**Background**

Owners of small pools and spas want to lift sand, leaves and grit off the floor without a pump room, a hose or a mains lead at the water. They already own a telescopic pole. We want a cordless, hand-guided pool vacuum that fits on that pole and can also be held by hand in a spa.

**Goals**

- Draw 45 L/min for 30 minutes on a charge.
- Clean a path at least 250 mm wide, with a head no wider than 330 mm, so that it fits on spa steps.
- Keep the head flat on the floor with the pole anywhere from 45° to vertical.
- Hold 0.5 L of debris. Debris must stay in when the vacuum is switched off and lifted, and the user must see when it is full.
- Empty without tools.
- Recharge within 4 hours.

**Constraints**

- Volume: 40,000 a year. Factory cost: €25 at most, without the adaptor.
- Mass: 1.6 kg at most, dry.
- Water: IP68 at 3 m depth, 5 to 35 °C, chlorinated. The vacuum also lies in the sun beside the pool.
- Pole: bore of 27.5 to 30 mm, with one opposed pair of 7 or 8 mm holes 22 mm from its end.
- Load: the pole and the controls take a push or pull of 50 N.
- Charging: a 12 V, 1 A adaptor with a 5.5 x 2.1 mm plug. The charging point must be safe to touch when wet.

## Design

## What the water and the pole ask for

45 L/min is 0.75 L/s. At 3 m the water presses with 29 kPa. The user supplies all travel, so the only drive is the pump.

The pole swings through 45° in use. A head fixed at the middle angle would tilt 22.5° at each end. It is about 125 mm long, so one edge would lift 125 × sin 22.5° = 48 mm and the suction would be lost. The head has to pivot.

## Where the water goes

Water enters under the head, passes a crosswise barrel and a neck, opens a flap, crosses a mesh cone, reaches the impeller and leaves sideways at the waist.

| Choice | Taken | Rejected, and why |
|---|---|---|
| Order of filter and pump | Filter first | Pump first: grit and leaves would pass an impeller with 0.7 mm of running gap |
| Motor | Brushed 540 can, direct, in a dry capsule | Flooded brushless motor: no shaft seal, but motor and driver cost more against €25 |
| Shaft exit | Greased double-lip seal | Magnetic coupling: no wear, but two magnet rotors and a wet bearing to pay for |
| Switch | Magnet in a knob, reed switch inside | Switch shaft through the wall: one more moving seal at 3 m |
| Head joint | Hollow barrel that is both hinge and duct | Hinge with a hose beside it: one more part, and a bend where leaves catch |

## Pump, battery and heat

The pump needs an estimated 29 mN m at 6,000 rpm, or 0.029 × 628 = 18 W. At an assumed 40% pump efficiency that leaves 7.3 W for the water, or about 10 kPa at 0.75 L/s. The motor is rated 30 W and runs at 8,000 rpm without load. On a straight torque line it stalls near 116 mN m, four times the need. Its own bearings carry the 36 mm, five-vane impeller.

Two 18650 cells of 2.5 Ah in series give 7.4 V × 2.5 Ah = 18.5 Wh. At 29.6 W that is 37.5 minutes. Cells of 2 Ah would give exactly 30, with no reserve for cold or age.

About 11 W stays in the motor as heat, inside a sealed plastic cup. I therefore screw the motor to an aluminium mount whose stem passes through the capsule's front wall and is wetted behind the impeller. The estimate is 3.7 K/W, so the can runs near 75 °C in 35 °C water.

## Keeping 3 m of water out

The capsule is a 3 mm PC-ABS cup. Its hoop stress is 0.029 × 41 / 3 = 0.4 MPa. The flat front wall bends and sees more, about 1.24 × 0.029 × (30 / 3)² = 3.6 MPa and perhaps twice that at the stem's hole, still low for PC-ABS. The rear cap closes it with a radial O-ring squeezed by a fifth, and the water pushes the cap on with π × 40.2² × 0.029 = 150 N. The other ways in are the mount's O-ring, the shaft seal and two charging contacts with O-rings. The shells around the capsule flood.

## A head that stays flat

Three wheels stand without rocking: two 160 mm apart under the pivot and one 54 mm ahead. They hold the skirt 6 mm above the floor. The barrel turns in two caps, plastic on plastic. Its stops let the body stand from 31° to 92° above the floor. The pole socket rises another 8°, so the pole works from 39° to 100°.

The suction opening is only about 82 mm wide between the pivot caps. Corner brushes stir up the dirt beside it; their lower rows come within 0.2 mm of the floor out to a width of about 281 mm. Three underside brushes have tufts 1.2 mm longer than their room, so they scrub.

## Holding and emptying the debris

The cone's mouth faces the inlet, so debris gathers inside it and in the clear nose, in view. A silicone flap on a 1 mm web closes the 34 x 21 mm port when the pump stops. A rubber valve outside the mesh drains the chamber as the vacuum is lifted.

A sprung button with 4.6 mm of travel frees the nose, which tips off a hook below. The cone then lifts out.

## Fitting every pole

The connector is 27 mm across, for the smallest bore. Its sprung pins reach 18.1 mm from the axis, so they stand 3.1 mm past the wall of a centred 30 mm bore. A second clip locks the connector into the body. In a spa the hand holds the ridge between the shells' upper hollows, about 48 mm wide; its comfort is still to be tried.

## Materials and processes at 40,000 a year

There are 28 moulds. At an assumed €10,000 each over three years they add €2.30 a vacuum, so moulding wins.

| Pieces | Material | Process and what it asks |
|---|---|---|
| Shells, chamber, head plate, neck, caps, knob and its ring, nose button, flap holder, charging base | ASA, for sun and chlorine | Injection moulding; draft, cored bosses |
| Nose | PC, clear | Injection moulding; slides for socket and latch |
| Capsule; tray; pack strap | PC-ABS; PC-ABS V0; ABS V0 | Injection moulding; one deep draw for the capsule |
| Wheels, impeller, spring clips | Acetal, for sliding and flexing | Injection moulding |
| Brush carriers and strips | PP | Injection moulding; walls that hold staples |
| Cone | PP over 250 micron stainless mesh | Overmoulding |
| Pole connector | PP-GF30 | Injection moulding; cores from both ends |
| Flap, outlet valve | Silicone | Compression moulding |
| Motor mount | Aluminium A380 | Die casting, turned at the seals, painted |
| Contacts | Stainless 316 | Cold heading, rolled thread |

Motor, cells, seals, magnet, mesh, tufts, plugs and screws are bought.

## Board, leads and charging

One board behind the knob carries the reed switch, a MOSFET, a cut-out at 5.6 A or 60 °C, and the charger. Every lead in the capsule ends at the board in a plug; the motor's leads are 0.75 mm². The lead to the rear contacts has a turn of slack, so the cap can come off.

The adaptor feeds a clip-on base with sprung pins. A diode keeps the wet contacts dead.

## Assembly and service

1. Fit seals, motor, tray, board and pack to the mount, and slide them into the capsule.
2. Drive the mount's screws from behind, close the cap and test for leaks.
3. Fit the impeller, then the chamber with four screws.
4. Lay this in the left shell and close the right one with six screws.
5. Add knob, cone, nose, connector and head.

The user reaches cone, flap and brushes. A new pack means opening the shells and taking off rear cap, chamber and impeller. That is the price of a capsule with few openings.

## Check against the brief

| Target | Verdict |
|---|---|
| 45 L/min | To be tested; flow under the skirt is only about 0.2 m/s |
| 30 minutes | To be tested; 7.4 × 2.5 / 29.6 × 60 = 37.5 minutes with new cells. Aged to 80% they are back at 30, so both new and aged cells are to be tested in 5 °C water, and in 35 °C water, where the 75 °C can must not trip the board's 60 °C cut-out |
| Path 250 mm, width 330 mm | Width met: 293 mm over the bristles. Path: 281 mm is brushed, but pick-up at its ends is to be tested |
| Head flat, pole 45° to vertical | Swing met: 39° to 100°. Flat on the back stroke: missed until the side wheels move and the head has ballast, then to be tested |
| 0.5 L of debris | To be tested; the cone holds 0.25 L, and with a short nose about 0.4 L, which misses by 0.1 L. The clear nose is therefore 20 mm longer at its wide end: π × 44.5 × 47 × 20 mm³ = 0.13 L. That makes about 0.53 L, to be measured with room for the flap to shut |
| Debris stays in and is visible | Visible: met. Retention: to be tested |
| Emptying without tools | Met: one button |
| 4 hours' charge | To be tested; 2.5 Ah / 0.83 A = 3.0 h plus the taper, so the charger ends at 4 h; an end at 3 h would leave the cells short of full |
| €25 | Not costed, so open until all pieces and the assembly are priced; brushed direct drive, plain plastic pivots and moulded snaps serve it |
| 1.6 kg | 1.475 kg budgeted, 25 g of it for the nose's extra length; ballast and watertight pack must share the 0.125 kg left; to be weighed |
| IP68 at 3 m, 5 to 35 °C | To be tested; the shaft seal wears and is the weakest point. A leak could short the lithium cells and start a fire, so the pack must be watertight itself and still able to vent, and the sealed capsule must let that gas out; size and price are to be worked out |
| Chlorine and sun | To be tested, above all on the acetal and PC parts, which chlorine can attack; the mount's aluminium stem has only paint against this water, so a lasting coat must be settled before release |
| Pole fit | Met for 27.5 to 30 mm bores; off centre in the widest, one pin still holds by 1.6 mm, 0.9 mm of it at full width. The 6 mm pins sit 24 − 1.5 = 22.5 mm from the flange, within the 0.5 mm play of a 7 mm hole at 22 mm |
| 50 N | To be tested; the head should let go at about 60 N, a thin margin, so its catches are to be worked out at their tolerance limits. Knob and button need the same 50 N test |
| Safe when wet | To be tested; on the vacuum it rests on the blocking diode. The base's pins are live at 12 V when plugged in, so the adaptor must be an isolated safety type (SELV) |

Three more weak spots remain. The capsule and cap displace about 0.7 L, and weigh about 0.5 kg with their contents, so the vacuum may float and the pole must hold the head down; the ballast is to be sized against this lift too. On the back stroke the pull acts 27.5 mm above the floor and leans the head on its rear bristles. The two side wheels must therefore move behind the pivot, which helps while the pole presses down, and the head needs ballast at its front, since a pull along a slanting pole lifts it; how far and how heavy is to be worked out. The knob's bar stands only 2 mm above its ring, so its grip needs a trial with wet fingers.

The model that follows doesn't have five things yet: the moved side wheels, the ballast, the watertight pack, the capsule's vent and a lasting coat on the mount's stem. All of them hold up its release: the pack and the vent for safety, the coat because corrosion at the stem's seals could let water in, the wheels and the ballast because your target for a flat head hangs on them.

design.py (build123d, millimetres) builds the pieces and their assembly, and ends with product, the parts list, where each made piece names the folder of its shop programs. Its other words: bodies: what moves as one, the first standing still; joins: how the copies of a body hold; joints: a tree, each at 0 in the pose drawn; holds_by: the pair that keeps a setting, or hand, or load; stops: copies that meet at the end of a range; followers: pushed along until they touch; rolls: how it runs on the floor; springs: their two ends; cables: drawn only; order: each copy with the way it comes from, and how far; show: about six seconds of the product at work; stands: false if it is held, hung or bolted down; along: threaded on before the wire is fixed; flexes: a piece that bends as the hinge; yearly: how many are made in a year; spec: the ratings, loads, sizes and flows of such a product; drives: what moves each axis. Part 1 of 3:

FILE: design.py
"""Cordless pool vacuum for a telescopic pole: wheeled head, clear nose, mesh cone, 7.4 V pump in a dry capsule."""
import functools
import math
from bisect import bisect
from itertools import accumulate

from build123d import *


# Head pieces are drawn on the floor: x forward, the side wheels at x = 0.
# Body pieces are drawn on the pump's axis: x forward, the outlet gap at x = 0.

# ---- pose
PITCH = 43  # the body above the floor
NECK_TILT = 9  # the neck against the body
PIVOT_Z = 27.5
PIVOT_IN_BODY = (252, 0, 27)
SWING = (-12.1, 49)  # from the neck on the rear bar to the lugs on their pads
DRAFT = 1

# ---- screws: ST2.9 x 9.5, A4
SCREW_D, SCREW_L, SCREW_HEAD_D, SCREW_HEAD_H = 2.9, 9.5, 5.5, 2.4
PILOT_D, CLEAR_D, RECESS_D, BOSS_D = 2.3, 3.2, 6.4, 6.4

# ---- shells
WALL = 2.8
RIB = 1.5
REAR_X, BAND_X, RIM_X = -142, 103.5, 108
HULL = [  # x, then the half section from keel to spine
    (-146, [(0, -53), (20, -48), (35, -35), (44, -20), (47.5, 0), (44, 20), (35, 35), (24, 47), (17.5, 64), (13, 83), (0, 90)]),
    (-108, [(0, -53), (21, -48), (37, -36), (46, -21), (49.5, 0), (46, 22), (37, 37), (25, 49), (17.5, 65), (13, 84), (0, 91)]),
    (-55, [(0, -53), (22, -49), (39, -37), (49, -23), (53, 0), (50, 26), (40, 41), (27, 52), (19, 66), (12.5, 83.5), (0, 90)]),
    (-20, [(0, -53), (22, -49), (39, -37), (49, -23), (54, 2), (51, 28), (41, 43), (29, 54), (20.5, 66), (12.5, 79), (0, 84.5)]),
    (18, [(0, -51.5), (22, -47), (39, -34), (49, -19), (53.5, 4), (49, 30), (40, 45), (30, 56), (21.5, 66.5), (12, 75.5), (0, 79.5)]),
    (60, [(0, -48), (22, -43), (38, -30), (48, -14), (53, 8), (49, 31), (41, 46), (32, 56.5), (22, 65.5), (12, 71), (0, 73.5)]),
    (112, [(0, -44), (22, -38.5), (38, -26), (48, -9), (51.5, 11), (48, 31), (41, 45), (32, 54.5), (22, 61), (12, 64.5), (0, 66)]),
]
FLANK = [  # the hollow of each flank: x, then its lower wall from inside to the crease, and its upper wall from the crease back inside
    (-122, [(36, -13), (45, -21), (45, 20), (36, 13)]),
    (-85, [(34, -14), (47, -24), (48, 24), (34, 14)]),
    (-50, [(33, -15), (48, -26), (50, 27), (33, 15)]),
    (-30, [(30, -15), (48, -27), (51, 29), (30, 15)]),
    (-19, [(24, -17), (47, -29), (50, 32), (24, 17)]),
    (-10, [(16, -21), (42, -35), (47, 37), (17, 21)]),
    (0, [(10, -25), (29, -44), (41, 42), (12, 25)]),
    (10, [(8, -26), (19, -48), (37, 47), (11, 28)]),
    (22, [(8, -26), (16, -48), (35, 51), (13, 32)]),
    (42, [(9, -25), (15, -47), (35, 54), (18, 37)]),
    (70, [(11, -24), (16, -44), (35, 54), (22, 40)]),
    (BAND_X, [(14, -24), (18, -41), (34, 53), (24, 41)]),
]
SHOULDER = [  # grip hollow above each flank: x, the foot of its back wall, its outer edge
    (-103, [(21, 41), (43, 27)]), (-65, [(24, 41), (47, 30)]), (-38, [(27, 42), (49, 33)]), (-22, [(29, 46), (48, 39)]), (-2, [(31, 56), (48, 52)])]
BILGE = [(-103, [(21, 41), (42, 29)]), (-65, [(23, 41), (45, 32)]), (-22, [(25, 41), (46, 33)])]  # the same below, upside down
HOUSING_R, WAIST_R, HOUSING_FRONT_X = 47, 33, -6
DECK_TOP, DECK_R = 54.5, 62
LUG_X, LUG_R, LUG_W = -111, 57.5, 14
REAR_OPENING_R = 41
TROUGH_X, TROUGH_W, TROUGH_DEPTH = (-124, -66), 8, 2
SLOT_X, SLOT_Z, SLOT_W = (-82, -38), -44.6, 3
SHELL_SCREWS = [(18, 68, 7.4, 16), (-92, 45.8, RECESS_D, 17), (94, -39.6, RECESS_D, 13.5), (-92, -45.8, RECESS_D, 18), (-30, -45.3, RECESS_D, 20.5)]  # x, z, recess, depth cored
RIM_SCREW = (114.3, 57.8)
LIP_POCKETS = [(106.8, 57.6, 6.6, 5.6), (110, -38.3, 13, 2.4)]  # x, z, length, height
SPIGOT_D, SPIGOT_H, SHELL_SEAT = 5.2, 1.2, 3
CAPSULE_RIBS_X = (-22, -55, -106)
TOP_SLOPE, TOP_R = 8.7, 42  # the spine's crown at the latch
BUTTON_AT = (94, 0, 68.6)
TONGUE_T, TONGUE_ROOT_W, TONGUE_TIP_W, TONGUE_BACK = 2, 31, 19, 15

# ---- pole socket and connector
SOCKET_AT, SOCKET_TILT, SOCKET_DEPTH = (-61, 0, 73.2), 8, 55
COLLAR_D, COLLAR_L = 34, 8
TUBE_D, TUBE_WALL, TUBE_OUT = 27, 3.5, 110  # takes telescopic poles of 27.5 to 30 bore with 7 or 8 mm holes
TUBE_FLANGE_D, TUBE_FLANGE_T = 31, 1.5
POLE_PIN_X, LOCK_PIN_X, CROSS_HOLE_X = -24, 42, -75
PIN_D, PIN_HOLE_D, PIN_REACH, PIN_POINT = 6, 6.5, 18.8, 0.7  # the tube's bore holds the pole pins 0.7 further in
PIN_SLOT_L = 7.2  # the tube's holes are this long, since a pin leans as its leg swings in
CLIP_L, CLIP_W, CLIP_BEND_W, CLIP_T, CLIP_LEG, CLIP_BEND = 20, 7, 14, 1.6, 10.6, 4  # about 10 N sinks the pole pins
CLIP_TAIL, CLIP_HEEL, CLIP_TAIL_T = 3.2, 1, 0.5  # the tails are bevelled, so that they stay apart while the clip is pushed down the bore
LOCK_FLOOR = PIN_REACH - 0.5  # the lower lock pin presses on the shells here
SOCKET_RIBS_Z, SOCKET_RAMP = (0, -5.5, -10.5), 10  # ribs along the socket carry the lock pins, however the connector is turned

# ---- filter chamber
CHAMBER_WALL, CHAMBER_X, STEP_X, MOUTH_X = 3, 4, 119, 128
CHAMBER = [
    (6, [(0, -31), (12, -28.6), (22, -22), (28.6, -12), (31, 0), (28.6, 12), (22, 22), (12, 28.6), (0, 31)]),
    (9, [(0, -32.8), (14, -31), (26, -24.6), (34, -13), (37, 2), (34, 17), (26.5, 27.5), (15, 34.5), (0, 37)]),
    (16, [(0, -33.3), (15, -32), (28, -25.6), (38.5, -11), (42, 6), (38, 23), (29, 34.5), (17, 40.5), (0, 43)]),
    (30, [(0, -33.7), (15.6, -32.6), (29, -26.2), (40.3, -10.3), (45, 9.5), (40, 29), (30.5, 41), (17.4, 46.4), (0, 48.5)]),
    (60, [(0, -34.3), (15.8, -33.3), (29.4, -26.8), (41, -10.6), (46, 10.7), (41.1, 32), (31.3, 45.6), (17.8, 50.6), (0, 51.6)]),
    (122, [(0, -35.2), (16, -34.2), (30, -27.6), (42, -11), (47, 11), (42, 33), (32, 47.3), (18, 52.2), (0, 52.8)]),
]
CHAMBER_PLAY = 0.4
RIM_Z = 11  # centre of the oval joint
BORE_REAR, BORE_FRONT = (48.1, 53.1), (47.5, 50.3)  # the nose's bore at its rim and at its ledge: half width, half height
LEDGE_X, LEDGE_W = 130, 2.4  # the cone's flange is clamped on this width, which allows for its shrinkage
SEAL_X, SEAL_CORD, SEAL_SQUEEZE = 123, 2, 0.3
EYE_R, GUARD_X = 12.5, 16
POST_R = 26
VALVE_X, VALVE_D, VALVE_STEM_D, VALVE_PORT_R, VALVE_PORT_D = 76, 17, 3, 5, 3.2

# ---- clear nose
NOSE_WALL = 2.7
NOSE = [  # the chin runs level under the socket
    (100, [(0, -44.9), (21, -39.9), (38, -25.8), (49.2, -0.2), (49.2, 22.2), (43.2, 39.4), (35.2, 50.9), (26, 58.9), (17, 63.6), (9, 66), (0, 67)]),
    (131, [(0, -41.3), (21, -36.4), (38, -22.7), (48.4, 0.5), (48.4, 21.5), (42.5, 37.9), (34.5, 48.5), (26, 55.5), (17, 60.1), (9, 62.4), (0, 63.2)]),
    (136, [(0, -38.5), (20, -34), (36.5, -21), (47, 1), (47.5, 21), (41.5, 37), (33.5, 47.5), (25, 54.5), (17, 59), (9, 61.5), (0, 62.3)]),  # from here 20 of nearly even width, for 0.13 L of debris
    (150, [(0, -38.2), (19.9, -33.7), (36.3, -20.8), (46.8, 1), (47.3, 21), (41.3, 36.8), (33.3, 47.3), (24.9, 54.3), (17, 58.8), (9, 61.3), (0, 62.1)]),
    (156, [(0, -36), (19.6, -31.8), (35.7, -19.6), (46.2, 1.4), (46.7, 21), (40.8, 36.5), (32.9, 46.9), (24.7, 53.8), (17, 58.5), (9, 61.1), (0, 61.8)]),
    (163, [(0, -25), (19, -22), (33, -13), (42.5, 4), (43, 21), (38, 35), (31, 44), (24, 51.5), (17, 57.5), (9, 60.4), (0, 61)]),
    (171, [(0, -11.8), (17, -10), (29, -4), (37, 8), (37.5, 22), (33.5, 34), (27.5, 42), (22.5, 49), (17, 56.3), (9, 59.1), (0, 59.6)]),
    (179, [(0, -5), (17, -4), (26.3, 0.7), (32.3, 11.5), (32.6, 23), (29.4, 34), (25.2, 41), (21.2, 47.7), (17, 55), (9, 57.8), (0, 58.3)]),
    (190, [(0, -2.4), (17.5, -2.1), (25.2, 2.4), (30.4, 13), (30.6, 24), (27.8, 34.3), (23.9, 41), (20.2, 46.8), (16.5, 53.3), (9, 56), (0, 56.5)]),
    (222, [(0, -1.2), (17.5, -1.3), (24.5, 3), (29.6, 13.3), (29.8, 24.5), (27, 34.3), (23.2, 40.5), (19, 45), (15, 49), (9, 51.2), (0, 51.6)]),
]
MOUTH_FOOT_X, MOUTH_LEAN = 202.5, 15
SEAT_X, BULKHEAD_T = 184, 2
PORT_W, PORT_H, PORT_Z = 34, 21, 15.5
SHELF_RIBS = [(12, 6.5), (16.8, 2.2)]  # y, height
HOOK_X, HOOK_W, HOOK_L, HOOK_DEPTH, HOOK_PLAY = 113, 10, 5.6, 1.5, 0.25  # it holds the nose by the strap between rim and notch
STRAP_PIVOT, NOSE_TIP = (109.2, 0, -43.7), 18  # the nose is hung on the hook at this angle and swung shut; its tongue presses the button down
TAB_L, TAB_SLOT = 15, 1.4

# ---- inlet flap and its holder
FLAP_T, FLAP_LAP, FLAP_SET, FLAP_OPEN = 2, 2, 0.3, 90  # the leaf overlaps the port, and is set into its seat at the tip
WEB_T, WEB_L, ROOT_W, ROOT_H, ROOT_SQUEEZE = 1, 3, 30, 4.6, 0.3
HINGE_AT = (SEAT_X - WEB_T / 2, 0, PORT_Z + PORT_H / 2 + FLAP_LAP + WEB_L / 2)
PEG_Y, PEG_D, PEG_Z = 9, 1.8, HINGE_AT[2] + WEB_L / 2 + 2.6
HOLDER_X, HOLDER_WALL, HOLDER_FLOOR, HOLDER_SCREW_Z = (180, 204), 1.3, 1.6, 45.7
WEDGE_X, WEDGE_STEPS, WEDGE_RIB_Y = 164, 5, 4.6

# ---- neck and pivot
NECK_W, NECK_H, NECK_FLAT, NECK_WALL, NECK_PLAY = 54, 33, 38, 2.4, 0.2
LAND_S, LAND_L, LAND_RIBS_Y, NECK_FLOOR = 61.3, 8, (-12, 0, 12), 3.2  # the underside lies level in the socket, from this far behind the pivot
CATCH_S, CATCH_D, CATCH_H, CATCH_FLANK = 51.7, 4.6, 1.05, 50  # a pip on each side; the head comes off at about 60 N
BARREL_R, BARREL_HALF, BARREL_PORT = 18, 50.5, (72, 24)
HOOP_R, HOOP_Y, CHEEK_Y = 20.3, (41, 53), 55.5
PIVOT_SCREW_Y = 59.5
STOP_Y, STOP_W, STOP_Z = 38.5, 3.6, 10  # lugs under the barrel, and their pads
SUCTION_EDGE = [(-13.3, 2), (-12.6, 16.3)]  # x, z of the opening's rear edge

# ---- head plate
PLATE_WALL, DECK_Z, SKIRT_Z, LEDGE_Z = 2.8, 16, 6, 7.8
PLATE_FRONT, PLATE_REAR, PLATE_BEVEL = 73.5, -51, 7
BRUSH_PATH = [(-37, 101), (-34, 122), (33, 122), (44.5, 97)]  # the deck's edge behind each corner brush
BRUSH_BENDS = (14, 20)
WHEELS = [(0, -80), (0, 80), (54, 0)]
WHEEL_D, WHEEL_W, AXLE_D, AXLE_L = 32, 11, 3, 24
HUMP_R, HUMP_W = 19.3, 18
BAR_W, BAR_TOP = 11, 24.5
FRONT_BAR = [(39, 50), (33.5, 78), (24, 106)]
REAR_BAR = [(-32, -66), (-42, 0), (-32, 66)]
GUSSETS_Y = (-50, -17, 17, 50)
CLIPS_X = (-16, 16)
TUFT_D, TUFT_TIGHT, TUFT_TIP_D, TUFT_DEPTH, TUFT_CLEAR = 3, 0.09, 5.4, 6, 5
TUFT_L, UPPER_TUFTS, TUFT_END, TUFT_FAN = 15, 13, 4, 500  # along the straight the tufts fan out, as from a centre this far back
UPPER_ROW, LOWER_ROW = (9.5, 12.6, 6), (7.2, 10.4, 32)  # outward from the deck, height, dip
FRONT_STRIP_TUFTS, REAR_STRIP_TUFTS, STRIP_TUFT_D, STRIP_TUFT_DEPTH = 6, 12, 3.6, 6.7
STRIP_TUFT_L, STRIP_TUFT_PRESS = 15, 1.2  # the floor tufts are this much longer than their room, and scrub
STRIP_T, STRIP_HOLE_D = 2.4, 3.6

# ---- dry capsule and pump
CAPSULE_WALL, CAPSULE_FRONT_X, CAPSULE_REAR_X = 3, -2.5, -132
CAPSULE_R = (40, 41.2)
EAR_R, CAP_FLANGE_R, CAP_FLANGE_T, CAP_SPIGOT_L, CAP_CORD, GLAND_L = 48.5, 43.3, 2.5, 7, 2.5, 3.2
CAP_FACE_X, CAP_WALL = -157, 2.6
CAP_PROFILE = [(-134.5, 38), (-142, 35), (-154, 26), (CAP_FACE_X, 18)]
CONTACT_Y, CONTACT_AF, CONTACT_H, CONTACT_L, CONTACT_PLAIN, CONTACT_GLAND = 6, 9, 1.5, 10, 3, 1.17
CONTACT_POCKET, CONTACT_BOSS = 1.1, 1.5  # a hexagon pocket holds each head, and a boss inside backs its seal
NOTCH_X, NOTCH_HALF, CHEEK_T = -148, 6.2, 1.8
KEY_Y, KEY_D, KEY_L = -15, 3.6, 4.6  # this post lets the charging base on one way round only
# The motor's magnets lie in line with its screws and terminals; they face the board, so that their stray field crosses the reed
MOTOR_X, MOTOR_D, MOTOR_L, MOTOR_BOSS_D, MOTOR_BOSS_H, MOTOR_SCREWS_Y, MOTOR_TAB_Y = -17, 35.8, 50, 13, 4.5, 12.5, 11.8
SHAFT_D, SHAFT_L, SHAFT_FLAT = 3.17, 28.5, 1.1
E_CLIP_BORE, E_CLIP_D, E_CLIP_T, HUB_RECESS = 2.3, 6, 0.6, 1  # DIN 6799; it backs the impeller's hub
WAVE_T, TAG_T = 0.5, 0.4  # DIN 137 washer, solder tag
LIP_SEAL_X, LIP_SEAL_D, LIP_SEAL_L, WASHER_T = -4.5, 10, 6, 1.6
# The mount takes the motor's 11 W to the water behind the impeller: 3.7 K/W, so the can stays near 75 C in water of 35 C
MOUNT_D, MOUNT_T, STEM_D, STEM_PLAY, COLLAR_X = 55, 3, 17.6, 0.1, -9.5
MOUNT_SEAL, MOUNT_GROOVE_X, MOUNT_GROOVE_W, MOUNT_GROOVE_D, SHAFT_HOLE_D = (14, 2), -7.4, 2.7, 14.6, 4.6
MOUNT_SCREWS, TRAY_SCREWS = [(y, z) for y in (-17, 17) for z in (-13.5, 13.5)], [(8.8, -22.5), (8.8, 22.5)]  # y, z
# 45 L/min at 6000 rpm and 29 mN m: 18 W at the shaft, 3.9 A from the pack, 37 minutes on a charge
IMPELLER_D, IMPELLER_X, IMPELLER_HUB_X, VANES, VANE_ANGLE, VANE_T, VANE_PLAY = 36, -1.7, 6, 5, 15, 1.2, 0.7
TRAY_Y, TRAY_T, TRAY_HALF, TRAY_WINDOW, TRAY_END_PLAY = 10, 2, (34.4, 35.7), 31.6, 1
LEAD_WAY, LEAD_WAY_X, LEAD_WAY_Z = (13, 11), -75, 26.7  # the pack's plug passes through the tray here
PACK_X, CELL_D, PACK_L = -102.5, 18.6, 68
STRAP_SCREWS_X = (-79.5, -125.5)
BOARD_X, BOARD_Y, BOARD_L, BOARD_W, BOARD_R, BOARD_T = -84, 22, 64, 48, 2, 1.6
BOARD_HOLES = [(u, v) for u in (-28, 28) for v in (-20, 20)]
VH, XH = (3.96, 3.94, 8.4, 13.4, 1.1, 1.7), (2.5, 4.9, 6.1, 9.2, 0.64, 1)  # JST: pitch, width past the pins, height, length, pin, hole
PLUG_U, PLUGS = 19, {"motor": (11.8, VH, 2), "pack": (0, VH, 3), "charge": (-12, XH, 2)}  # place across the board, series, pins
REED_AT = (8.9, 0)  # at on the magnet lies along the reed and gives it 3.4 mT; at off it lies across, and gives under 0.3

# ---- knob
KNOB_X, PLINTH_Y, PLINTH_D = -71, 47.6, 38
RING_D, RING_H, RING_LIP_Z, RING_FLUTES, NECK_RING_D = 35, 11, 7.4, 36, 30
KNOB_D, KNOB_OFF, KNOB_TURN, KNOB_NOTCH, KNOB_FLAT = 25.4, 45, 90, 2.7, 0.6
MARK_R, MARK_DEPTH = 23, 0.5  # a dot for off and a dash for on
MAGNET_SIZE, MAGNET_Z, MAGNET_TURN = (16, 8, 6), 0.4, 45
BALL_D, BALL_R, BALL_TURN, DIMPLE = 3, 7.5, 135, 0.85

# ---- nose button
BUTTON_D, BUTTON_PROUD, BUTTON_FLANGE_D, BUTTON_FLANGE_T, BUTTON_TRAVEL = 14, 2, 17, 1.5, 4.6
BUTTON_UNDER = TONGUE_T + 2  # the shell's underside below the crown
BUTTON_SEAT = BUTTON_UNDER + 0.1
BUTTON_FLOOR = BUTTON_SEAT + BUTTON_FLANGE_T + BUTTON_TRAVEL
BUTTON_GUIDE_D, BUTTON_GUIDE_L = 5.6, BUTTON_FLOOR + 0.9  # a ribbed stem runs in the pocket's floor and keeps the button straight
BUTTON_SPRING = dict(wire=0.7, outer=9, active_coils=4, free_length=16, fitted_length=BUTTON_FLOOR)
DETENT_SPRING = dict(wire=0.35, outer=2.9, active_coils=6, free_length=7.2, fitted_length=4.8)

# ---- filter cone
CONE_L, CONE_BASE_R, CONE_TIP_R, CONE_FLANGE_T, CONE_FRAME_T, MESH_T = 92, 38, 21, 2, 2.4, 0.3
CONE_WINDOWS, MESH_SPAN, CONE_PLAY = [(5, 33), (36, 60), (63, 83)], (2, CONE_L - 4), 0.4

# ---- charging base
BASE = [(-159, 22, 15), (-166, 18, 13.5), (-171, 12.5, 10.5), (-173, 8.5, 7.5)]  # x, half width, half height
BASE_WALL, ARM_HALF, JACK_Y, JACK_X = 1.6, 5.6, 26, -166.4
BARB_DEPTH, BARB_SLOPE = 0.4, 22  # the arms' barbs slope toward the base, so that a pull of about 15 N takes it off
PIP_X, PIP_D, PIP_TOP = -168.5, 4.6, 14
JACK_SIZE, JACK_BORE, JACK_OFF = (11, 14.5, 9), 6.4, -1  # socket for a 5.5 x 2.1 plug with a 12 mm barrel, on its side

BODY = Pos(0, 0, PIVOT_Z) * Rot(0, PITCH, 0) * Pos(*(-v for v in PIVOT_IN_BODY))
NECK = Pos(*PIVOT_IN_BODY) * Rot(0, -NECK_TILT, 0)
SOCKET = Pos(*SOCKET_AT) * Rot(0, SOCKET_TILT, 0)
LATCH = Pos(*BUTTON_AT) * Rot(0, TOP_SLOPE, 0)
KNOB = Location(Plane((KNOB_X, PLINTH_Y, 0), x_dir=(1, 0, 0), z_dir=(0, 1, 0)))
BOARD = Location(Plane((BOARD_X, BOARD_Y, 0), x_dir=(1, 0, 0), z_dir=(0, 1, 0)))
X, Y, Z = Vector(1, 0, 0), Vector(0, 1, 0), Vector(0, 0, 1)
CUT, KEEP = Mode.SUBTRACT, Mode.INTERSECT


def tan(degrees):
    return math.tan(math.radians(degrees))


def polar(r, degrees):
    return r * math.cos(math.radians(degrees)), r * math.sin(math.radians(degrees))


def between(x, x0, x1, v0, v1):
    return v0 + (v1 - v0) * (x - x0) / (x1 - x0)


def facing(at, way):
    return Location(Plane(at, z_dir=way))


def peg(at, way, d, length, draft=0.0):
    """A round pin or hole from a point; it narrows along its way by the draft."""
    plane = Plane(at, z_dir=way)
    return Solid.make_cone(d / 2, d / 2 - length * tan(draft), length, plane) if draft else Solid.make_cylinder(d / 2, length, plane)


def pilot(at, way, depth):
    """The cored hole of a thread-forming screw."""
    return peg(at, way, PILOT_D + 0.1, depth, 0.7)


def brick(x, y, z):
    return Solid.make_box(abs(x[1] - x[0]), abs(y[1] - y[0]), abs(z[1] - z[0]), Plane((min(x), min(y), min(z))))


def fin(at, way, along, length, t, height, draft=0.8):
    """A rib or block on a rectangle about a point; it narrows along its way by the draft."""
    foot, less = Plane(at, x_dir=along, z_dir=way), 2 * height * tan(draft)
    return Solid.make_loft([Wire.make_rect(length, t, foot), Wire.make_rect(length - less, t - less, foot.offset(height))], ruled=True)


def slab(plane, corners, depth):
    return Solid.extrude(Face(Wire.make_polygon([plane.from_local_coords(p) for p in corners])), plane.z_dir * depth)


def spun(profile, axis=Axis.X):
    """A solid of revolution from (along, radius) corners."""
    return Solid.revolve(Face(Wire.make_polygon([(a, 0, -r) if axis == Axis.X else (r, 0, a) for a, r in profile])), 360, axis)


def sector(r0, r1, z0, z1, angle):
    """A part of a ring about z, centred on +x."""
    return Rot(0, 0, -angle / 2) * Solid.revolve(Face(Wire.make_polygon([(r0, 0, z0), (r1, 0, z0), (r1, 0, z1), (r0, 0, z1)])), angle, Axis.Z)


def eased(rows, count):
    """Rows at even steps, on curves that pass through the given ones and never overshoot them."""
    flat = [(x, *(v for p in points for v in p)) for x, points in rows]
    steps = [math.hypot(b[0] - a[0], max(abs(v - u) for u, v in zip(a[1:], b[1:]))) for a, b in zip(flat, flat[1:])]
    rates = [[(v - u) / h for u, v in zip(a, b)] for a, b, h in zip(flat, flat[1:], steps)]
    slopes = [rates[0], *([2 * p * q / (p + q) if p * q > 0 else 0 for p, q in zip(a, b)] for a, b in zip(rates, rates[1:])), rates[-1]]
    marks, out = [0, *accumulate(steps)], []
    for i in range(count):
        s = marks[-1] * i / (count - 1)
        k = min(bisect(marks, s), len(steps)) - 1
        t, h = (s - marks[k]) / steps[k], steps[k]
        r = [(1 + 2 * t) * (1 - t) ** 2 * a + t * (1 - t) ** 2 * h * p + t * t * (3 - 2 * t) * b + t * t * (t - 1) * h * q for a, b, p, q in zip(flat[k], flat[k + 1], slopes[k], slopes[k + 1])]
        out.append([Vector(r[0], y, z) for y, z in zip(r[1::2], r[2::2])])
    return out


def sculpted(rows, count, inset=0.0, half=False):
    """A smooth body through half sections, less a wall. half: only the left side, to 1 past the parting."""
    grid, wires = eased(rows, count), []
    chords = [sum((g[k + 1] - g[k]).length for g in grid) / count for k in range(len(grid[0]) - 1)]
    for i, row in enumerate(grid):
        ways = [(b - a).normalized() for a, b in zip(row, row[1:])]
        normals = [-Z, *((a * q + b * p).cross(X).normalized() for a, b, p, q in zip(ways, ways[1:], chords, chords[1:])), Z]
        flare = [(b - a).dot(n) / (b.X - a.X) for a, b, n in zip(grid[max(i - 1, 0)], grid[min(i + 1, count - 1)], normals)]
        mean = sum(flare) / len(flare)
        shift = inset * mean / math.hypot(1, mean)
        row = [p + X * shift - n * (inset * math.hypot(1, d) - d * shift) for p, n, d in zip(row, normals, flare)]
        if half:
            row[0], row[-1] = row[0] - Y, row[-1] - Y
            curve = Edge.make_spline(row, [Vector(0, 1, tan(2)), Vector(0, -1, tan(2))], parameters=[0, *accumulate(chords)], scale=False)
            wires.append(Wire([curve, Edge.make_line(row[-1], row[0])]))
        else:
            loop = row + [Vector(p.X, -p.Y, p.Z) for p in row[-2:0:-1]]
            wires.append(Wire([Edge.make_spline(loop + row[:1], [Y, Y], parameters=[0, *accumulate(chords + chords[::-1])], scale=False)]))
    return Solid.make_loft(wires)


def scoop(rows, count, outline, grown, lean, past=(1, 1)):
    """A hollow along x with straight walls, grown by a wall's thickness. Its ends open toward +y by lean."""
    wires = []
    for i, row in enumerate(eased(rows, count)):
        corners, f = outline(row), 2 * i / (count - 1) - 1
        normals = [(b - a).cross(X).normalized() for a, b in zip(corners, corners[1:] + corners[:1])]
        corners = [p + (m + n) * (grown / (1 + m.dot(n))) for p, m, n in zip(corners, normals[-1:] + normals, normals)]
        wires.append(Wire.make_polygon([p + X * (f ** 5 * (grown * past[f > 0] + (p.Y - 45) * tan(lean[f > 0]))) for p in corners]))
    return Solid.make_loft(wires)


def oval(x, less=0.0):
    """The nose's bore at x, less so much all round."""
    a, b = (between(x, RIM_X, LEDGE_X, p, q) - less for p, q in zip(BORE_REAR, BORE_FRONT))
    return Wire([Edge.make_ellipse(b, a, Plane((x, 0, RIM_Z), x_dir=-Z, z_dir=X))])


def oval_band(x0, x1, less0, less1=None):
    return Solid.make_loft([oval(x0, less0), oval(x1, less0 if less1 is None else less1)], ruled=True)


# ---------------------------------------------------------------- shells
def capsule_r(x):
    return between(x, -13, CAPSULE_REAR_X + 8, *CAPSULE_R)


def flank_outline(row):
    low_in, low, high, high_in = row
    return [low_in, low + (low - low_in).normalized() * 22, Vector(low.X, 95, 0), high + (high - high_in).normalized() * 22, high_in]


def grip_outline(row):
    foot, edge = row
    way = (edge - foot).normalized()
    return [foot + way * 3, edge + way * 16, Vector(foot.X, 62, 80), foot + Vector(0, 2, 34), foot + Z * 2.2]


def lug(inset):
    """The hump over an upper ear of the capsule; its inner flank lies along the draw."""
    top, half = LUG_R - inset, LUG_W / 2 - 0.6 * inset
    wires = [Wire.make_polygon([(x, 38, -h - 8), (x, r - 1.2, -h), (x, r, 2 - h), (x, r, h - 2), (x, r - 1.2, h), (x, 38, h + 1.06 * (r - 39.2))])
             for x, r, h in ((REAR_X - 3, top + 0.5, half + 0.5), (LUG_X - 4 - inset, top, half), (LUG_X + 2 - inset, top - 9, half + 1))]
    return Rot(45, 0, 0) * Solid.make_loft(wires, ruled=True)


def tongue_outline(grown, front):
    """The plan of the nose's tongue, in the latch's frame."""
    tip, root, rim = TONGUE_TIP_W / 2 + grown, TONGUE_ROOT_W / 2 + grown, RIM_X - BUTTON_AT[0]
    with BuildSketch(Plane.XY.offset(-9)) as plan:
        Polygon((-TONGUE_BACK - grown, -tip), (rim, -root), (front, -root), (front, root), (rim, root), (-TONGUE_BACK - grown, tip), align=None)
        fillet(plan.vertices().group_by(Axis.X)[0], 7 + grown)
    return plan.sketch.face()


def crown(below):
    return peg((-40, 0, -TOP_R), X, 2 * (TOP_R - below), 80)


def tongue_recess(height=30):
    return Solid.extrude(LATCH * Pos(-1.25, 0, 0) * tongue_outline(0.4, 18), Z * height) - LATCH * crown(TONGUE_T + 0.2)


def trough(height=6):
    """The groove in the deck that the pole's sleeve passes."""
    return fin((sum(TROUGH_X) / 2, 0, DECK_TOP - TROUGH_DEPTH), Z, X, TROUGH_X[1] - TROUGH_X[0], TROUGH_W, height, -15)


def under_recesses():
    """The wall under the tongue's recess and under the groove runs out sideways, so that the core can leave."""
    latch = slab(Plane.YZ.offset(-TONGUE_BACK - 2), [(-3, -8.4), (40, -9), (40, 9), (-3, 9)], 35) - crown(BUTTON_UNDER)
    low = DECK_TOP - TROUGH_DEPTH - 2
    return [LATCH * latch, slab(Plane.YZ.offset(TROUGH_X[0] - WALL), [(-3, low), (30, low - 0.6), (30, 53), (-3, 55)], TROUGH_X[1] - TROUGH_X[0] + 2 * WALL)]


@functools.cache
def shell_skin(inset):
    """The left half of the body's outside, or with an inset the room behind its wall."""
    r, front = HOUSING_R - inset, HOUSING_FRONT_X - inset
    with BuildPart() as housing:
        add(spun([(-130, 0), (-130, r), (front - 4.5, r - 0.8), (front, r - 10), (front + 1.3, 0)]))
        fillet(housing.edges().filter_by(GeomType.CIRCLE).group_by(Axis.X)[1], 6 - inset)
    with BuildPart() as above_deck:
        end = COLLAR_L - 1 + inset
        add(SOCKET * slab(Plane.XY.offset(-42), [(-120, -5), (end - 1, -5), (end + 1, 15), (end + 9, 35), (-120, 35)], 80))
        add(peg((-190, -2, DECK_TOP - DECK_R), X, 2 * (DECK_R - inset), 190), mode=CUT)
    with BuildPart() as skin:
        add(sculpted(HULL, 14, inset, half=True))
        add(above_deck.solids().sort_by(SortBy.VOLUME)[-1], mode=CUT)
        add(scoop(FLANK, 30, flank_outline, inset, (25, 1.5), (1, 2.4)) - housing.part, mode=CUT)
        add(scoop(SHOULDER, 10, grip_outline, inset, (10, 10)), mode=CUT)
        add(scoop(BILGE, 5, grip_outline, inset, (10, 22)).mirror(Plane.XY), mode=CUT)
        add([lug(inset), lug(inset).mirror(Plane.XY)])
        back = REAR_X + 1.1 * inset
        add(spun([(back, 0), (back, 42 - 0.3 * inset), (back + 13, 65), (back + 13, 120), (130, 120), (130, 0)]), mode=KEEP)
        add(fin((RIM_X - inset + 20, -2, 0), Y, X, 40, 200, 70, -0.6), mode=CUT)
        add(under_recesses() if inset else [tongue_recess(), trough()], mode=CUT)
    return skin.part


@functools.cache
def shell_blank():
    """The outside that both shells share, drawn for the left one."""
    r = COLLAR_D / 2
    with BuildPart() as outside:
        add(shell_skin(0))
        add(SOCKET * spun([(-0.9, 0), (0.15, r - 1), (0.8, r - 0.3), (2.2, r - 0.3), (2.7, r - 1), (3.2, r - 0.3), (4.8, r - 0.3), (5.3, r - 1), (5.8, r - 0.6), (COLLAR_L + 4, r - 1.4), (COLLAR_L + 4, 0)]))
        add(oval_band(RIM_X - 5, STEP_X + 1, 0.25) & fin(((RIM_X - 2.2 + STEP_X) / 2, -1, RIM_Z), Y, X, STEP_X - RIM_X + 1.8, 140, 15))  # the nose slides over these two lips
        low = RIM_Z - between(HOOK_X, RIM_X, LEDGE_X, BORE_REAR[1], BORE_FRONT[1])
        face, tip = HOOK_X + HOOK_PLAY, low - HOOK_DEPTH
        add(slab(Plane.XZ.offset(-HOOK_W / 2), [(face - 0.2, low + 2), (face - 0.2, low + 0.6), (face + 0.35, tip), (face + 1.9, tip), (HOOK_X + HOOK_L, low + 0.9), (HOOK_X + HOOK_L, low + 2)], 6))  # hook; its face leans, so that the nose tips off it
        add(fin((0, 2, -50.8), -Z, Y, 12, 4, 4, 10))  # foot
        add(fin((sum(SLOT_X) / 2, 16, SLOT_Z), Y, X, SLOT_X[1] - SLOT_X[0], SLOT_W, 12, -4), mode=CUT)  # drain slot
        add(brick((-200, 200), (-50, 0), (-100, 150)), mode=CUT)
    return outside.part


def knob_seat():
    """The plinth and the neck that carry the knob."""
    with BuildPart() as seat:
        add(KNOB * spun([(-8, 0), (-8, PLINTH_D / 2 + 0.6), (0, PLINTH_D / 2), (0, NECK_RING_D / 2), (6.6, NECK_RING_D / 2 - 0.12), (7, NECK_RING_D / 2 - 0.5), (7, KNOB_D / 2 + 0.45), (0, KNOB_D / 2 + 0.3), (0, 0)], Axis.Z))
        add(peg((KNOB_X - 30, 0, 0), X, 2 * HOUSING_R - 3.4, 60), mode=CUT)
        add(KNOB * sector(11.4, 13.5, -1, 2.4, 20))  # the knob's stop
    return seat.part


def detents():
    return [KNOB * peg((*polar(BALL_R, a), 0.1), -Z, 3.38, 1.15, 50) for a in (BALL_TURN - KNOB_OFF, BALL_TURN + KNOB_TURN - KNOB_OFF)]


def knob_marks():
    floor, on = peg((KNOB_X - 30, 0, 0), X, 2 * (HOUSING_R - 0.5 - MARK_DEPTH), 60), KNOB_TURN - KNOB_OFF
    return [KNOB * mark - floor for mark in (peg((*polar(MARK_R, -KNOB_OFF), -7), Z, 2.6, 7, -3), fin((*polar(MARK_R, on), -7), Z, (*polar(1, on), 0), 4, 1, 7, -3))]


def spigots():
    return [peg((x, 0, z), -Y, SPIGOT_D, SPIGOT_H, 3) for x, z, *_ in SHELL_SCREWS]


def screw_wells():
    return [peg((x, SHELL_SEAT, z), Y, d - 0.4, 35, -0.7) for x, z, d, _ in SHELL_SCREWS + [(*RIM_SCREW, RECESS_D, 0)]]


def socket_ramps():
    """They press the lock pins in as the connector is pulled out: the lower one from its floor, the upper one into the collar.."""
    bore, foot, mouth = TUBE_D / 2 + 0.2, LOCK_PIN_X - PIN_D / 2, COLLAR_L - 1.5
    run = (LOCK_FLOOR - bore - 0.2) / tan(SOCKET_RAMP)
    level = fin(((mouth + foot - run) / 2, 35, -bore - 0.9), -Y, X, foot - run - mouth + 0.8, RIB + 0.6, 37, 0.6)
    lower = fin((foot - run / 2 + 1.5, 42, (run / 2 - 1.5) * tan(SOCKET_RAMP) - LOCK_FLOOR - 0.8), -Y, (1, 0, -tan(SOCKET_RAMP)), run + 4.5, RIB + 0.8, 44, 0.6)
    upper = spun([(mouth, bore), (COLLAR_L + 1, bore), (COLLAR_L + 11, bore + 10 * tan(SOCKET_RAMP)), (COLLAR_L + 11, bore + 3), (mouth, bore + 3)]) & brick((0, 30), (-2, 20), (0, 20))
    return [SOCKET * ramp for ramp in (level, lower, upper)]


@functools.cache
def shell_room(left):
    """The inside of a shell, with its ribs and bosses."""
    floor, pocket = -TUBE_D / 2 - 0.2, BUTTON_FLANGE_D / 2 + 0.2
    with BuildPart() as ribs:
        add([fin((x, 50, 0), -Y, Z, 114, RIB + 0.9, 52, 0.6) for x in CAPSULE_RIBS_X])
        add(spun([(-140, 0), (-140, capsule_r(-140) + 0.2), (0, capsule_r(0) + 0.2), (0, 0)]), mode=CUT)
        add([SOCKET * fin((x, 34, 4), -Y, Z, 38, RIB + 0.6, 36, 0.6) for x in (LOCK_PIN_X, SOCKET_DEPTH + 1.2)])  # the lock pins ride on the first as the connector is turned
        add([SOCKET * fin((31.5, 35, z), -Y, X, 50, RIB + 0.6, 37, 0.6) for z in SOCKET_RIBS_Z])
        add(SOCKET * peg((-5, 0, 0), X, -2 * floor, SOCKET_DEPTH + 5.2), mode=CUT)
        add(SOCKET * brick((LOCK_PIN_X - PIN_D, LOCK_PIN_X + PIN_D), (-3, PIN_HOLE_D / 2 + 0.25), (-LOCK_FLOOR, 0)), mode=CUT)  # the lower pin's way through the cross ribs
        add(socket_ramps())
        add([LATCH * fin((x, 32, -BUTTON_UNDER - 2.7), -Y, Z, 9.6, RIB + 0.6, 34, 0.6) for x in (-pocket - 0.9, 0)])  # the button's pocket
        add(LATCH * fin((2, 32, -BUTTON_FLOOR - 0.6), -Y, X, BUTTON_FLANGE_D + 9, RIB + 0.6, 34, 0.6))
        add([peg((x, -2, z), Y, SPIGOT_D + 0.4 if left else d + 2, 30, -0.7) for x, z, d, _ in SHELL_SCREWS])
        if not left:  # a web ties the rear boss to the deck
            x, z, d, _ = SHELL_SCREWS[1]
            add(fin((x, -2, z + d / 2 + 0.8), Y, X, 5.6, 3, 24, -0.7))
    with BuildPart() as room:
        add(shell_skin(WALL))
        add(ribs.part, mode=CUT)
    return room.part


def shell_openings():
    """Where the core passes through the wall."""
    pocket, stem, guide = BUTTON_FLANGE_D / 2 + 0.2, BUTTON_D / 2 + 0.2, BUTTON_GUIDE_D / 2 + 0.12
    return [
        sculpted(CHAMBER, 18, -CHAMBER_PLAY, half=True),
        peg((-16, 0, 0), X, 2 * WAIST_R + 0.5, 27),
        peg((REAR_X - 8, 0, 0), X, 2 * REAR_OPENING_R, 16),
        *(fin((REAR_X + 1, 39, z), -Y, Z, 9, 18, 41, -3) for z in (-34.3, 34.3)),  # the cap's screws show through
        SOCKET * peg((-8, 0, 0), X, TUBE_D + 0.5, 22),
        SOCKET * Pos(LOCK_PIN_X, 0, 0) * spun([(-LOCK_FLOOR, 0), (-LOCK_FLOOR, PIN_HOLE_D / 2), (16.1, PIN_HOLE_D / 2), (19.1, PIN_HOLE_D / 2 + 3), (19.1, 0)], Axis.Z),
        LATCH * spun([(-BUTTON_FLOOR - 3, 0), (-BUTTON_FLOOR - 3, guide), (-BUTTON_FLOOR, guide), (-BUTTON_FLOOR, pocket), (-BUTTON_SEAT, pocket), (-BUTTON_SEAT, stem), (-1, stem), (-1, 0)], Axis.Z),
        *(fin((x, -1, z), Y, X, length, height, 12.5) for x, z, length, height in LIP_POCKETS),
        peg((VALVE_X, 0, -40), -Z, 12, 12),  # the outlet valve drains, and is changed, through this hole
    ]


def shell_pins(left):
    """What the core forms in one shell only."""
    if left:
        return [KNOB * peg((0, 0, -WALL), -Z, PLINTH_D - 2 * WALL, 8, -2), *(pilot((x, -SPIGOT_H, z), Y, depth + SPIGOT_H) for x, z, _, depth in SHELL_SCREWS + [(*RIM_SCREW, 0, 12)])]
    seat = lambda *profile: facing((0, 0, 0), Y) * spun([(-1, 0), *profile, (SHELL_SEAT, CLEAR_D / 2), (SHELL_SEAT, 0)], Axis.Z)
    r, deep = SPIGOT_D / 2 + 0.15, SPIGOT_H + 0.2
    return [Pos(RIM_SCREW[0], 0, RIM_SCREW[1]) * seat((-1, CLEAR_D / 2)), *(Pos(x, 0, z) * seat((-1, r), (deep, r), (deep, CLEAR_D / 2)) for x, z, *_ in SHELL_SCREWS)]


@functools.cache
def open_shell():
    with BuildPart() as half:
        add(shell_blank())
        for opening in shell_openings():
            add(opening, mode=CUT)
    return half.part


def make_left_shell():
    with BuildPart() as shell:
        add(open_shell())
        add(shell_room(True), mode=CUT)
        add([knob_seat(), *spigots()])
        add(knob_marks(), mode=CUT)
        add(shell_pins(True) + detents(), mode=CUT)
    return shell.part


def make_right_shell():
    with BuildPart() as shell:
        add(open_shell())
        add(shell_room(False), mode=CUT)
        add(screw_wells(), mode=CUT)
        add(shell_pins(False), mode=CUT)
        mirror(about=Plane.XZ, mode=Mode.REPLACE)
    return shell.part


# ---------------------------------------------------------------- chamber, nose and filter
def posts():
    return [polar(POST_R, a) for a in range(0, 360, 90)]


@functools.cache
def chamber_outside():
    with BuildPart() as outside:
        add(sculpted(CHAMBER, 18))
        add(brick((STEP_X + 1, 140), (-60, 60), (-60, 70)), mode=CUT)
        add(spun([(CHAMBER_X, 0), (CHAMBER_X, WAIST_R - 1.3), (CHAMBER_X + 0.8, WAIST_R - 0.6), (9, WAIST_R - 0.5), (9, 0)]))
        root = SEAL_CORD - SEAL_SQUEEZE
        groove = [(SEAL_X - 1.5, 0.2), (SEAL_X - 1.25, root), (SEAL_X + 1.25, root), (SEAL_X + 1.5, 0.2)]
        add(Solid.make_loft([oval(x, less) for x, less in ((STEP_X, 0.2), *groove, (MOUTH_X, 0.5))], ruled=True))  # spigot with the O-ring's groove and a lead-in
    return outside.part


def valve_seat_z():
    return between(VALVE_X, CHAMBER[-2][0], CHAMBER[-1][0], CHAMBER[-2][1][0][1], CHAMBER[-1][1][0][1])


@functools.cache
def chamber_room():
    floor, tip = CHAMBER_X + CHAMBER_WALL, CHAMBER_X + 4
    with BuildPart() as room:
        add(sculpted(CHAMBER, 18, CHAMBER_WALL))
        add(spun([(floor, 0), (floor, 29.2), (floor + 6, 29.5), (floor + 6, 0)]))  # seat of the four screws
        add(spun([(0, 0), (0, 21), (floor, 21), (tip + 2, EYE_R + 2.6), (GUARD_X, EYE_R + 2.2), (GUARD_X, 0)]), mode=CUT)  # the pump's shroud
        add(oval_band(STEP_X + 2.4, MOUTH_X + 1, 3.7, LEDGE_W + 0.2))
    return room.part


def pump_eye():
    """The impeller's room in the shroud, and the gaps of the finger guard."""
    with BuildPart() as eye:
        add(spun([(CHAMBER_X - 1, 0), (CHAMBER_X - 1, IMPELLER_D / 2), (CHAMBER_X, IMPELLER_D / 2), (CHAMBER_X + 4, EYE_R), (GUARD_X + 0.5, EYE_R - 0.15), (GUARD_X + 0.5, 4), (GUARD_X - 2.5, 4), (GUARD_X - 2.5, 0)]))
        add([Rot(a, 0, 0) * brick((GUARD_X - 2.5, GUARD_X + 1), (-0.7, 0.7), (-14, 14)) for a in (0, 60, 120)], mode=CUT)
    return eye.part


def valve_ports():
    at = Pos(VALVE_X, 0, valve_seat_z() - 2)
    return [at * peg((0, 0, 0), Z, VALVE_STEM_D, 6), *(at * peg((*polar(VALVE_PORT_R, a), 0), Z, VALVE_PORT_D, 6) for a in range(0, 360, 60))]


def make_filter_chamber():
    with BuildPart() as chamber:
        add(chamber_outside())
        add(chamber_room(), mode=CUT)
        add(pump_eye(), mode=CUT)
        add([peg((CHAMBER_X - 1, y, z), X, CLEAR_D, CHAMBER_WALL + 1.5) for y, z in posts()], mode=CUT)
        add(valve_ports(), mode=CUT)
    return chamber.part


def neck_section(s, grown=0.0, lift=0.0):
    """The neck's outline, s behind the pivot, in the neck's frame; lift raises its underside."""
    w, h, flat = NECK_W / 2 + grown, NECK_H / 2 + grown, NECK_FLAT / 2 + 0.5 * grown
    with BuildSketch(Plane.YZ.offset(-s)) as section:
        with BuildLine():
            Line((-flat, h), (flat, h))
            ThreePointArc((flat, h), (w, lift / 2), (flat, lift - h))
            Line((flat, lift - h), (-flat, lift - h))
            ThreePointArc((-flat, lift - h), (-w, lift / 2), (-flat, h))
        make_face()
        fillet(section.vertices(), 5 + grown)
    return section.sketch.face().outer_wire()


def mouth_plane(back=0.0):
    return Plane((MOUTH_FOOT_X - back, 0, 0), x_dir=Y, z_dir=(1, 0, -tan(MOUTH_LEAN)))


@functools.cache
def nose_outside():
    with BuildPart() as tongue:
        add(Solid.extrude(tongue_outline(0, RIM_X - BUTTON_AT[0] + 2), Z * 12))
        add(crown(0), mode=KEEP)
        add(crown(TONGUE_T), mode=CUT)
    with BuildPart() as outside:
        add(sculpted(NOSE, 30))
        split(bisect_by=mouth_plane(), keep=Keep.BOTTOM)
        split(bisect_by=Plane.YZ.offset(RIM_X))
        add(LATCH * tongue.part)
    return outside.part


def neck_z(x):
    return PIVOT_IN_BODY[2] - (PIVOT_IN_BODY[0] - x) * tan(NECK_TILT)


def socket_section(x):
    """The neck's socket across x. Its roof follows the neck; its floor lies along the slide's draw."""
    g = NECK_PLAY + (x - SEAT_X - BULKHEAD_T - 5) * tan(0.55)
    w, flat, h = NECK_W / 2 + g, NECK_FLAT / 2 + g + 0.2, NECK_H / 2
    floor, roof = (NECK * Pos(-LAND_S, 0, -h)).position.Z - g, neck_z(x) + h * math.hypot(1, tan(NECK_TILT)) + g
    lower_z, upper_z = floor + g + h - 0.3, roof - h + 2
    with BuildSketch(Plane.YZ.offset(x)) as section:
        with BuildLine():
            for side in (-1, 1):
                TangentArc((side * w, lower_z), (side * flat, floor), tangent=(0, -1))
                TangentArc((side * w, upper_z), (side * flat, roof), tangent=(0, 1))
                Line((side * w, lower_z), (side * w, upper_z))
            Line((-flat, floor), (flat, floor))
            Line((-flat, roof), (flat, roof))
        make_face()
        corners = section.vertices().group_by(Axis.Y)
        fillet(corners[0] + corners[-1], 4)
    return section.sketch.face().outer_wire()


def nose_socket(mouth=220):
    """A slide forms it from the front, up to the closed bulkhead."""
    return Solid.make_loft([socket_section(x) for x in (SEAT_X + BULKHEAD_T, mouth)], ruled=True)


def tab_slots():
    """Each frees a springy tab on the socket's rim; the neck's pip clicks in behind it."""
    at, edge, room = (NECK * Pos(-CATCH_S, 0, 0)).position, CATCH_D / 2 - 0.15, CATCH_D / 2 + 0.4
    corners = [(-room, -room - TAB_SLOT), (12, -room - TAB_SLOT), (12, -room), (edge, -room), (edge, TAB_L), (edge - TAB_SLOT, TAB_L), (edge - TAB_SLOT, room), (-room, room)]
    with BuildPart() as slot:
        with BuildSketch(Plane(at - Y * (NECK_FLAT / 2 + 1), x_dir=mouth_plane().z_dir, z_dir=-Y)) as outline:
            Polygon(*corners, align=None)
            fillet(outline.vertices(), 0.55)
        extrude(amount=14, taper=-0.55)
    return [slot.part, slot.part.mirror(Plane.XZ)]


@functools.cache
def nose_room():
    with BuildPart() as bulkhead:
        shelf = NECK_H / 2 + NECK_PLAY + 2
        add(NECK * slab(Plane.YZ.offset(-80), [(-50, -50), (50, -50), (50, -10), (22, shelf), (-22, shelf), (-50, -10)], 80))
        add(brick((100, SEAT_X), (-60, 60), (-60, 70)), mode=CUT)
        add(peg((HOLDER_X[1], 0, HOLDER_SCREW_Z), X, 5.6, 16, -DRAFT))  # boss of the flap's holder
        add(fin((220, 0, 46), -X, Z, 20, 1.7, 219.5 - HOLDER_X[1]))
        add([NECK * fin((-25, side * y, shelf), -X, Z, 2 * height + 0.8, 1.9, 38, 0.6) for y, height in SHELF_RIBS for side in (-1, 1)])
    with BuildPart() as room:
        add(sculpted(NOSE, 30, NOSE_WALL))
        split(bisect_by=mouth_plane(NOSE_WALL), keep=Keep.BOTTOM)
        add(Solid.make_loft([oval(LEDGE_X, LEDGE_W), Pos(95, 0, 0) * oval(LEDGE_X, LEDGE_W + 1.3)], ruled=True), mode=KEEP)  # this leaves the ledge that holds the cone down
        add(bulkhead.part, mode=CUT)
        add(oval_band(RIM_X - 1, LEDGE_X, 0))
        with BuildSketch(Plane.YZ.offset(SEAT_X - 1)):
            with Locations((0, PORT_Z)):
                RectangleRounded(PORT_W, PORT_H, 6)
        extrude(amount=BULKHEAD_T + 1)
        add(pilot((HOLDER_X[1] - 0.5, 0, HOLDER_SCREW_Z), X, 9.5))
    return room.part


def hook_notch(length=9):
    return fin((HOOK_X + HOOK_L / 2 + 0.5, 0, -38), -Z, X, HOOK_L + 0.9, HOOK_W + 0.6, length, -1)


def button_hole(length=9):
    return peg(Vector(BUTTON_AT) - (0.2, 0, TONGUE_T + 2.2), Z, BUTTON_D + 0.8, length)

def make_clear_nose():
    with BuildPart() as nose:
        add(nose_outside())
        add(nose_room(), mode=CUT)
        add([nose_socket(), hook_notch(), button_hole()], mode=CUT)
        add(tab_slots(), mode=CUT)
    return nose.part


def make_inlet_flap():
    """A silicone leaf on a thin web, which springs it shut in any attitude; the flow bends it open. Drawn shut, the middle of the web at the origin."""
    face, neck, length = WEB_T / 2, WEB_L / 2, PORT_H + 2 * FLAP_LAP
    back, tip = face - FLAP_T, -neck - length
    with BuildPart() as flap:
        with BuildSketch(Plane.XZ):
            Polygon((face, neck + ROOT_H), (back, neck + ROOT_H), (back, neck), (-face, neck - 0.4), (-face, -neck), (back, -neck - 1.5), (back + FLAP_SET, tip), (face + FLAP_SET, tip), (face, -neck), align=None)
        extrude(amount=PORT_W, both=True)
        with BuildSketch(Plane.YZ) as plan:
            with Locations((0, tip + length / 2)):
                RectangleRounded(PORT_W + 2 * FLAP_LAP, length, 6 + FLAP_LAP / 2)
            RectangleRounded(ROOT_W, 2 * (neck + ROOT_H), 1.5)
            with Locations(*((y, PEG_Z - HINGE_AT[2]) for y in (-PEG_Y, PEG_Y))):
                Circle(PEG_D / 2, mode=CUT)
        extrude(amount=FLAP_T + 1, both=True, mode=KEEP)
    return flap.part


def holder_span(x):
    """The holder's underside, top and half width at x."""
    f = (x - HOLDER_X[0]) / (HOLDER_X[1] - HOLDER_X[0])
    return 38.3 + 2.6 * f, 53.8 - 3.7 * f, 10.6 - 0.6 * f


def holder_section(x, less):
    low, high, half = holder_span(x)
    with BuildSketch(Plane.YZ.offset(x)) as section:
        with Locations((0, (low + high) / 2)):
            RectangleRounded(2 * (half - less), high - low - 2 * less, 1.8 - less)
    return section.sketch.face().outer_wire()


def under_wedge(half=20):
    """What is open behind the apron and under the wedge's stepped ribs."""
    mouth, tip = HOLDER_X[0], holder_span(WEDGE_X)[1] - 2.2
    pitch, rise = (mouth - WEDGE_X) / WEDGE_STEPS, (tip - HOLDER_SCREW_Z) / (WEDGE_STEPS - 0.9)
    stairs = [(mouth - (k + run) * pitch, HOLDER_SCREW_Z + (k + up) * rise) for k in range(WEDGE_STEPS) for run, up in ((0, 0), (1, 0.1))]
    return slab(Plane.XZ.offset(-half), [(mouth, 0), *stairs, (WEDGE_X - 1, tip), (WEDGE_X - 1, 0)], 2 * half)


def make_flap_holder():
    """A cup on the nose's boss. Its apron clamps the flap's root and stops the open leaf; its ribbed wedge keeps leaves out of the crest."""
    (mouth, end), t, foot = HOLDER_X, HOLDER_WALL, HINGE_AT[2] + WEB_L / 2
    face, (low, high, half) = SEAT_X - FLAP_T - 0.2, holder_span(mouth)
    with BuildPart() as room:
        add(Solid.make_loft([holder_section(x, t) for x in (WEDGE_X, end - HOLDER_FLOOR)], ruled=True))
        add([fin((end, y, high), -X, Z, 2 * (high - HOLDER_SCREW_Z) + 1.2, t + 0.6, end - WEDGE_X, 0.55) for y in (-WEDGE_RIB_Y, WEDGE_RIB_Y)], mode=CUT)
    with BuildPart() as holder:
        add(Solid.make_loft([holder_section(x, 0) for x in (WEDGE_X, end)], ruled=True))
        add(fin((mouth, 0, (foot + low + t) / 2), X, Y, ROOT_W, low + t - foot, face - mouth))  # apron
        add([room.part, under_wedge(), peg((end - 3, 0, HOLDER_SCREW_Z), X, CLEAR_D, 4)], mode=CUT)
        add(fin((face, 0, foot + 0.7), X, Y, ROOT_W - 1, 1.2, 0.2 + ROOT_SQUEEZE, 15))
        add([peg((face, y, PEG_Z), X, PEG_D, FLAP_T) for y in (-PEG_Y, PEG_Y)])
        for y in (t / 2 - half, half - t / 2):  # gussets of the apron
            add(slab(Plane.XZ.offset(-y - t), [(mouth, foot), (mouth - 4, foot + 0.1), (mouth - 4, foot + 1.5), (mouth, HOLDER_SCREW_Z - 3)], 2 * t) & fin((mouth, y, low), -X, Z, 30, t - 0.1, 5))
    return holder.part


def cone_r(depth):
    return between(depth, 0, CONE_L, CONE_BASE_R, CONE_TIP_R)


def cone_outside(sunk=0.0):
    """Hoops and ribs round the mesh; they leave the mould along y. sunk: the windows' floor below the mesh's face."""
    t, rib = CONE_FRAME_T, 1.5
    tip = CONE_WINDOWS[-1][1]
    with BuildPart() as ribs:
        add(brick((-50, 50), (-1.3, 1.3), (0, CONE_L)))
        for share in (-0.7, 0, 0.7):
            add(Solid.make_loft([Wire.make_polygon([(share * cone_r(z) + side * (rib - abs(y) * tan(0.7)), y, z) for z, side in ((0, -1), (0, 1), (CONE_L, 1), (CONE_L, -1))]) for y in (-50, 0, 50)], ruled=True))
        add(spun([(1, 0), (1, cone_r(1) + t - 0.3), (tip + 2, cone_r(tip + 2) + t - 0.3), (tip + 2, 0)], Axis.Z), mode=KEEP)
    hoops = [(z, cone_r(z) + out) for z0, z1 in CONE_WINDOWS for z, out in ((z0, t), (z0 + 0.3, 0.5), (z0 + 0.3, -sunk), (z1 - (t + sunk) * tan(10), -sunk), (z1, t))]
    with BuildPart() as cone:
        with BuildSketch():
            Ellipse(BORE_FRONT[1] - CONE_PLAY, BORE_FRONT[0] - CONE_PLAY)
        extrude(amount=CONE_FLANGE_T)
        add(spun([(0, 0), (0, CONE_BASE_R + t), *hoops, (CONE_L, CONE_TIP_R + t), (CONE_L + 2, CONE_TIP_R + 0.5), (CONE_L + 2, 0)], Axis.Z))
        add(ribs.part)
    return cone.part


def make_filter_cone():
    """Flange on z = 0, tip up; it is moulded over the mesh."""
    with BuildPart() as cone:
        add(cone_outside())
        add(make_filter_mesh(), mode=CUT)
        add(spun([(0, 0), (0, CONE_BASE_R - MESH_T), (CONE_L, CONE_TIP_R - MESH_T), (CONE_L, 0)], Axis.Z), mode=CUT)
    return cone.part


def make_filter_mesh():
    with BuildPart() as mesh:
        add(spun([*((z, cone_r(z)) for z in MESH_SPAN), *((z, cone_r(z) - MESH_T) for z in MESH_SPAN[::-1])], Axis.Z))
    return mesh.part


def make_outlet_valve():
    """An umbrella valve."""
    r, stem, inside = VALVE_D / 2, VALVE_STEM_D / 2, CHAMBER_WALL
    with BuildPart() as valve:
        add(spun([(-2.2, 0), (-2.1, 3), (-0.6, r), (0.2, r), (0.1, r - 1), (-0.9, 3), (-0.9, stem), (inside, stem), (inside + 0.3, stem + 0.5), (inside + 1, stem + 0.5), (inside + 4, stem - 0.6), (inside + 4, 0)], Axis.Z))
    return valve.part


def make_rim_seal():
    """An O-ring as it lies in the oval groove."""
    path = oval(SEAL_X, SEAL_CORD / 2 - SEAL_SQUEEZE)
    with BuildPart() as seal:
        add(Solid.sweep(Face(Wire.make_circle(SEAL_CORD / 2, Plane(path @ 0, z_dir=path % 0))), path))
    return seal.part


def make_nose_button():
    r, under = BUTTON_D / 2, -BUTTON_SEAT
    low = under - BUTTON_FLANGE_T
    with BuildPart() as button:
        add(spun([(BUTTON_PROUD, 0), (BUTTON_PROUD, r - 0.07), (under, r), (under, BUTTON_FLANGE_D / 2), (low, BUTTON_FLANGE_D / 2), (low, r - 1.9), (0, r - 2), (0, 0)], Axis.Z))
        fillet(button.edges().group_by(Axis.Z)[-1], 0.8)
        add([fin((0, 0, 0.5), -Z, (*polar(1, a), 0), BUTTON_GUIDE_D + 1, 1.3, BUTTON_GUIDE_L + 0.5, 0.55) & peg((0, 0, 0.5), -Z, BUTTON_GUIDE_D + 0.1, BUTTON_GUIDE_L + 1, 0.55) for a in (0, 90)])
    return button.part


def coil(spring):
    with BuildPart() as tube:
        r = spring["outer"] / 2
        add(spun([(0, r - spring["wire"]), (0, r), (spring["fitted_length"], r), (spring["fitted_length"], r - spring["wire"])], Axis.Z))
    return tube.part


def make_button_spring():
    return coil(BUTTON_SPRING)


def make_detent_spring():
    return coil(DETENT_SPRING)
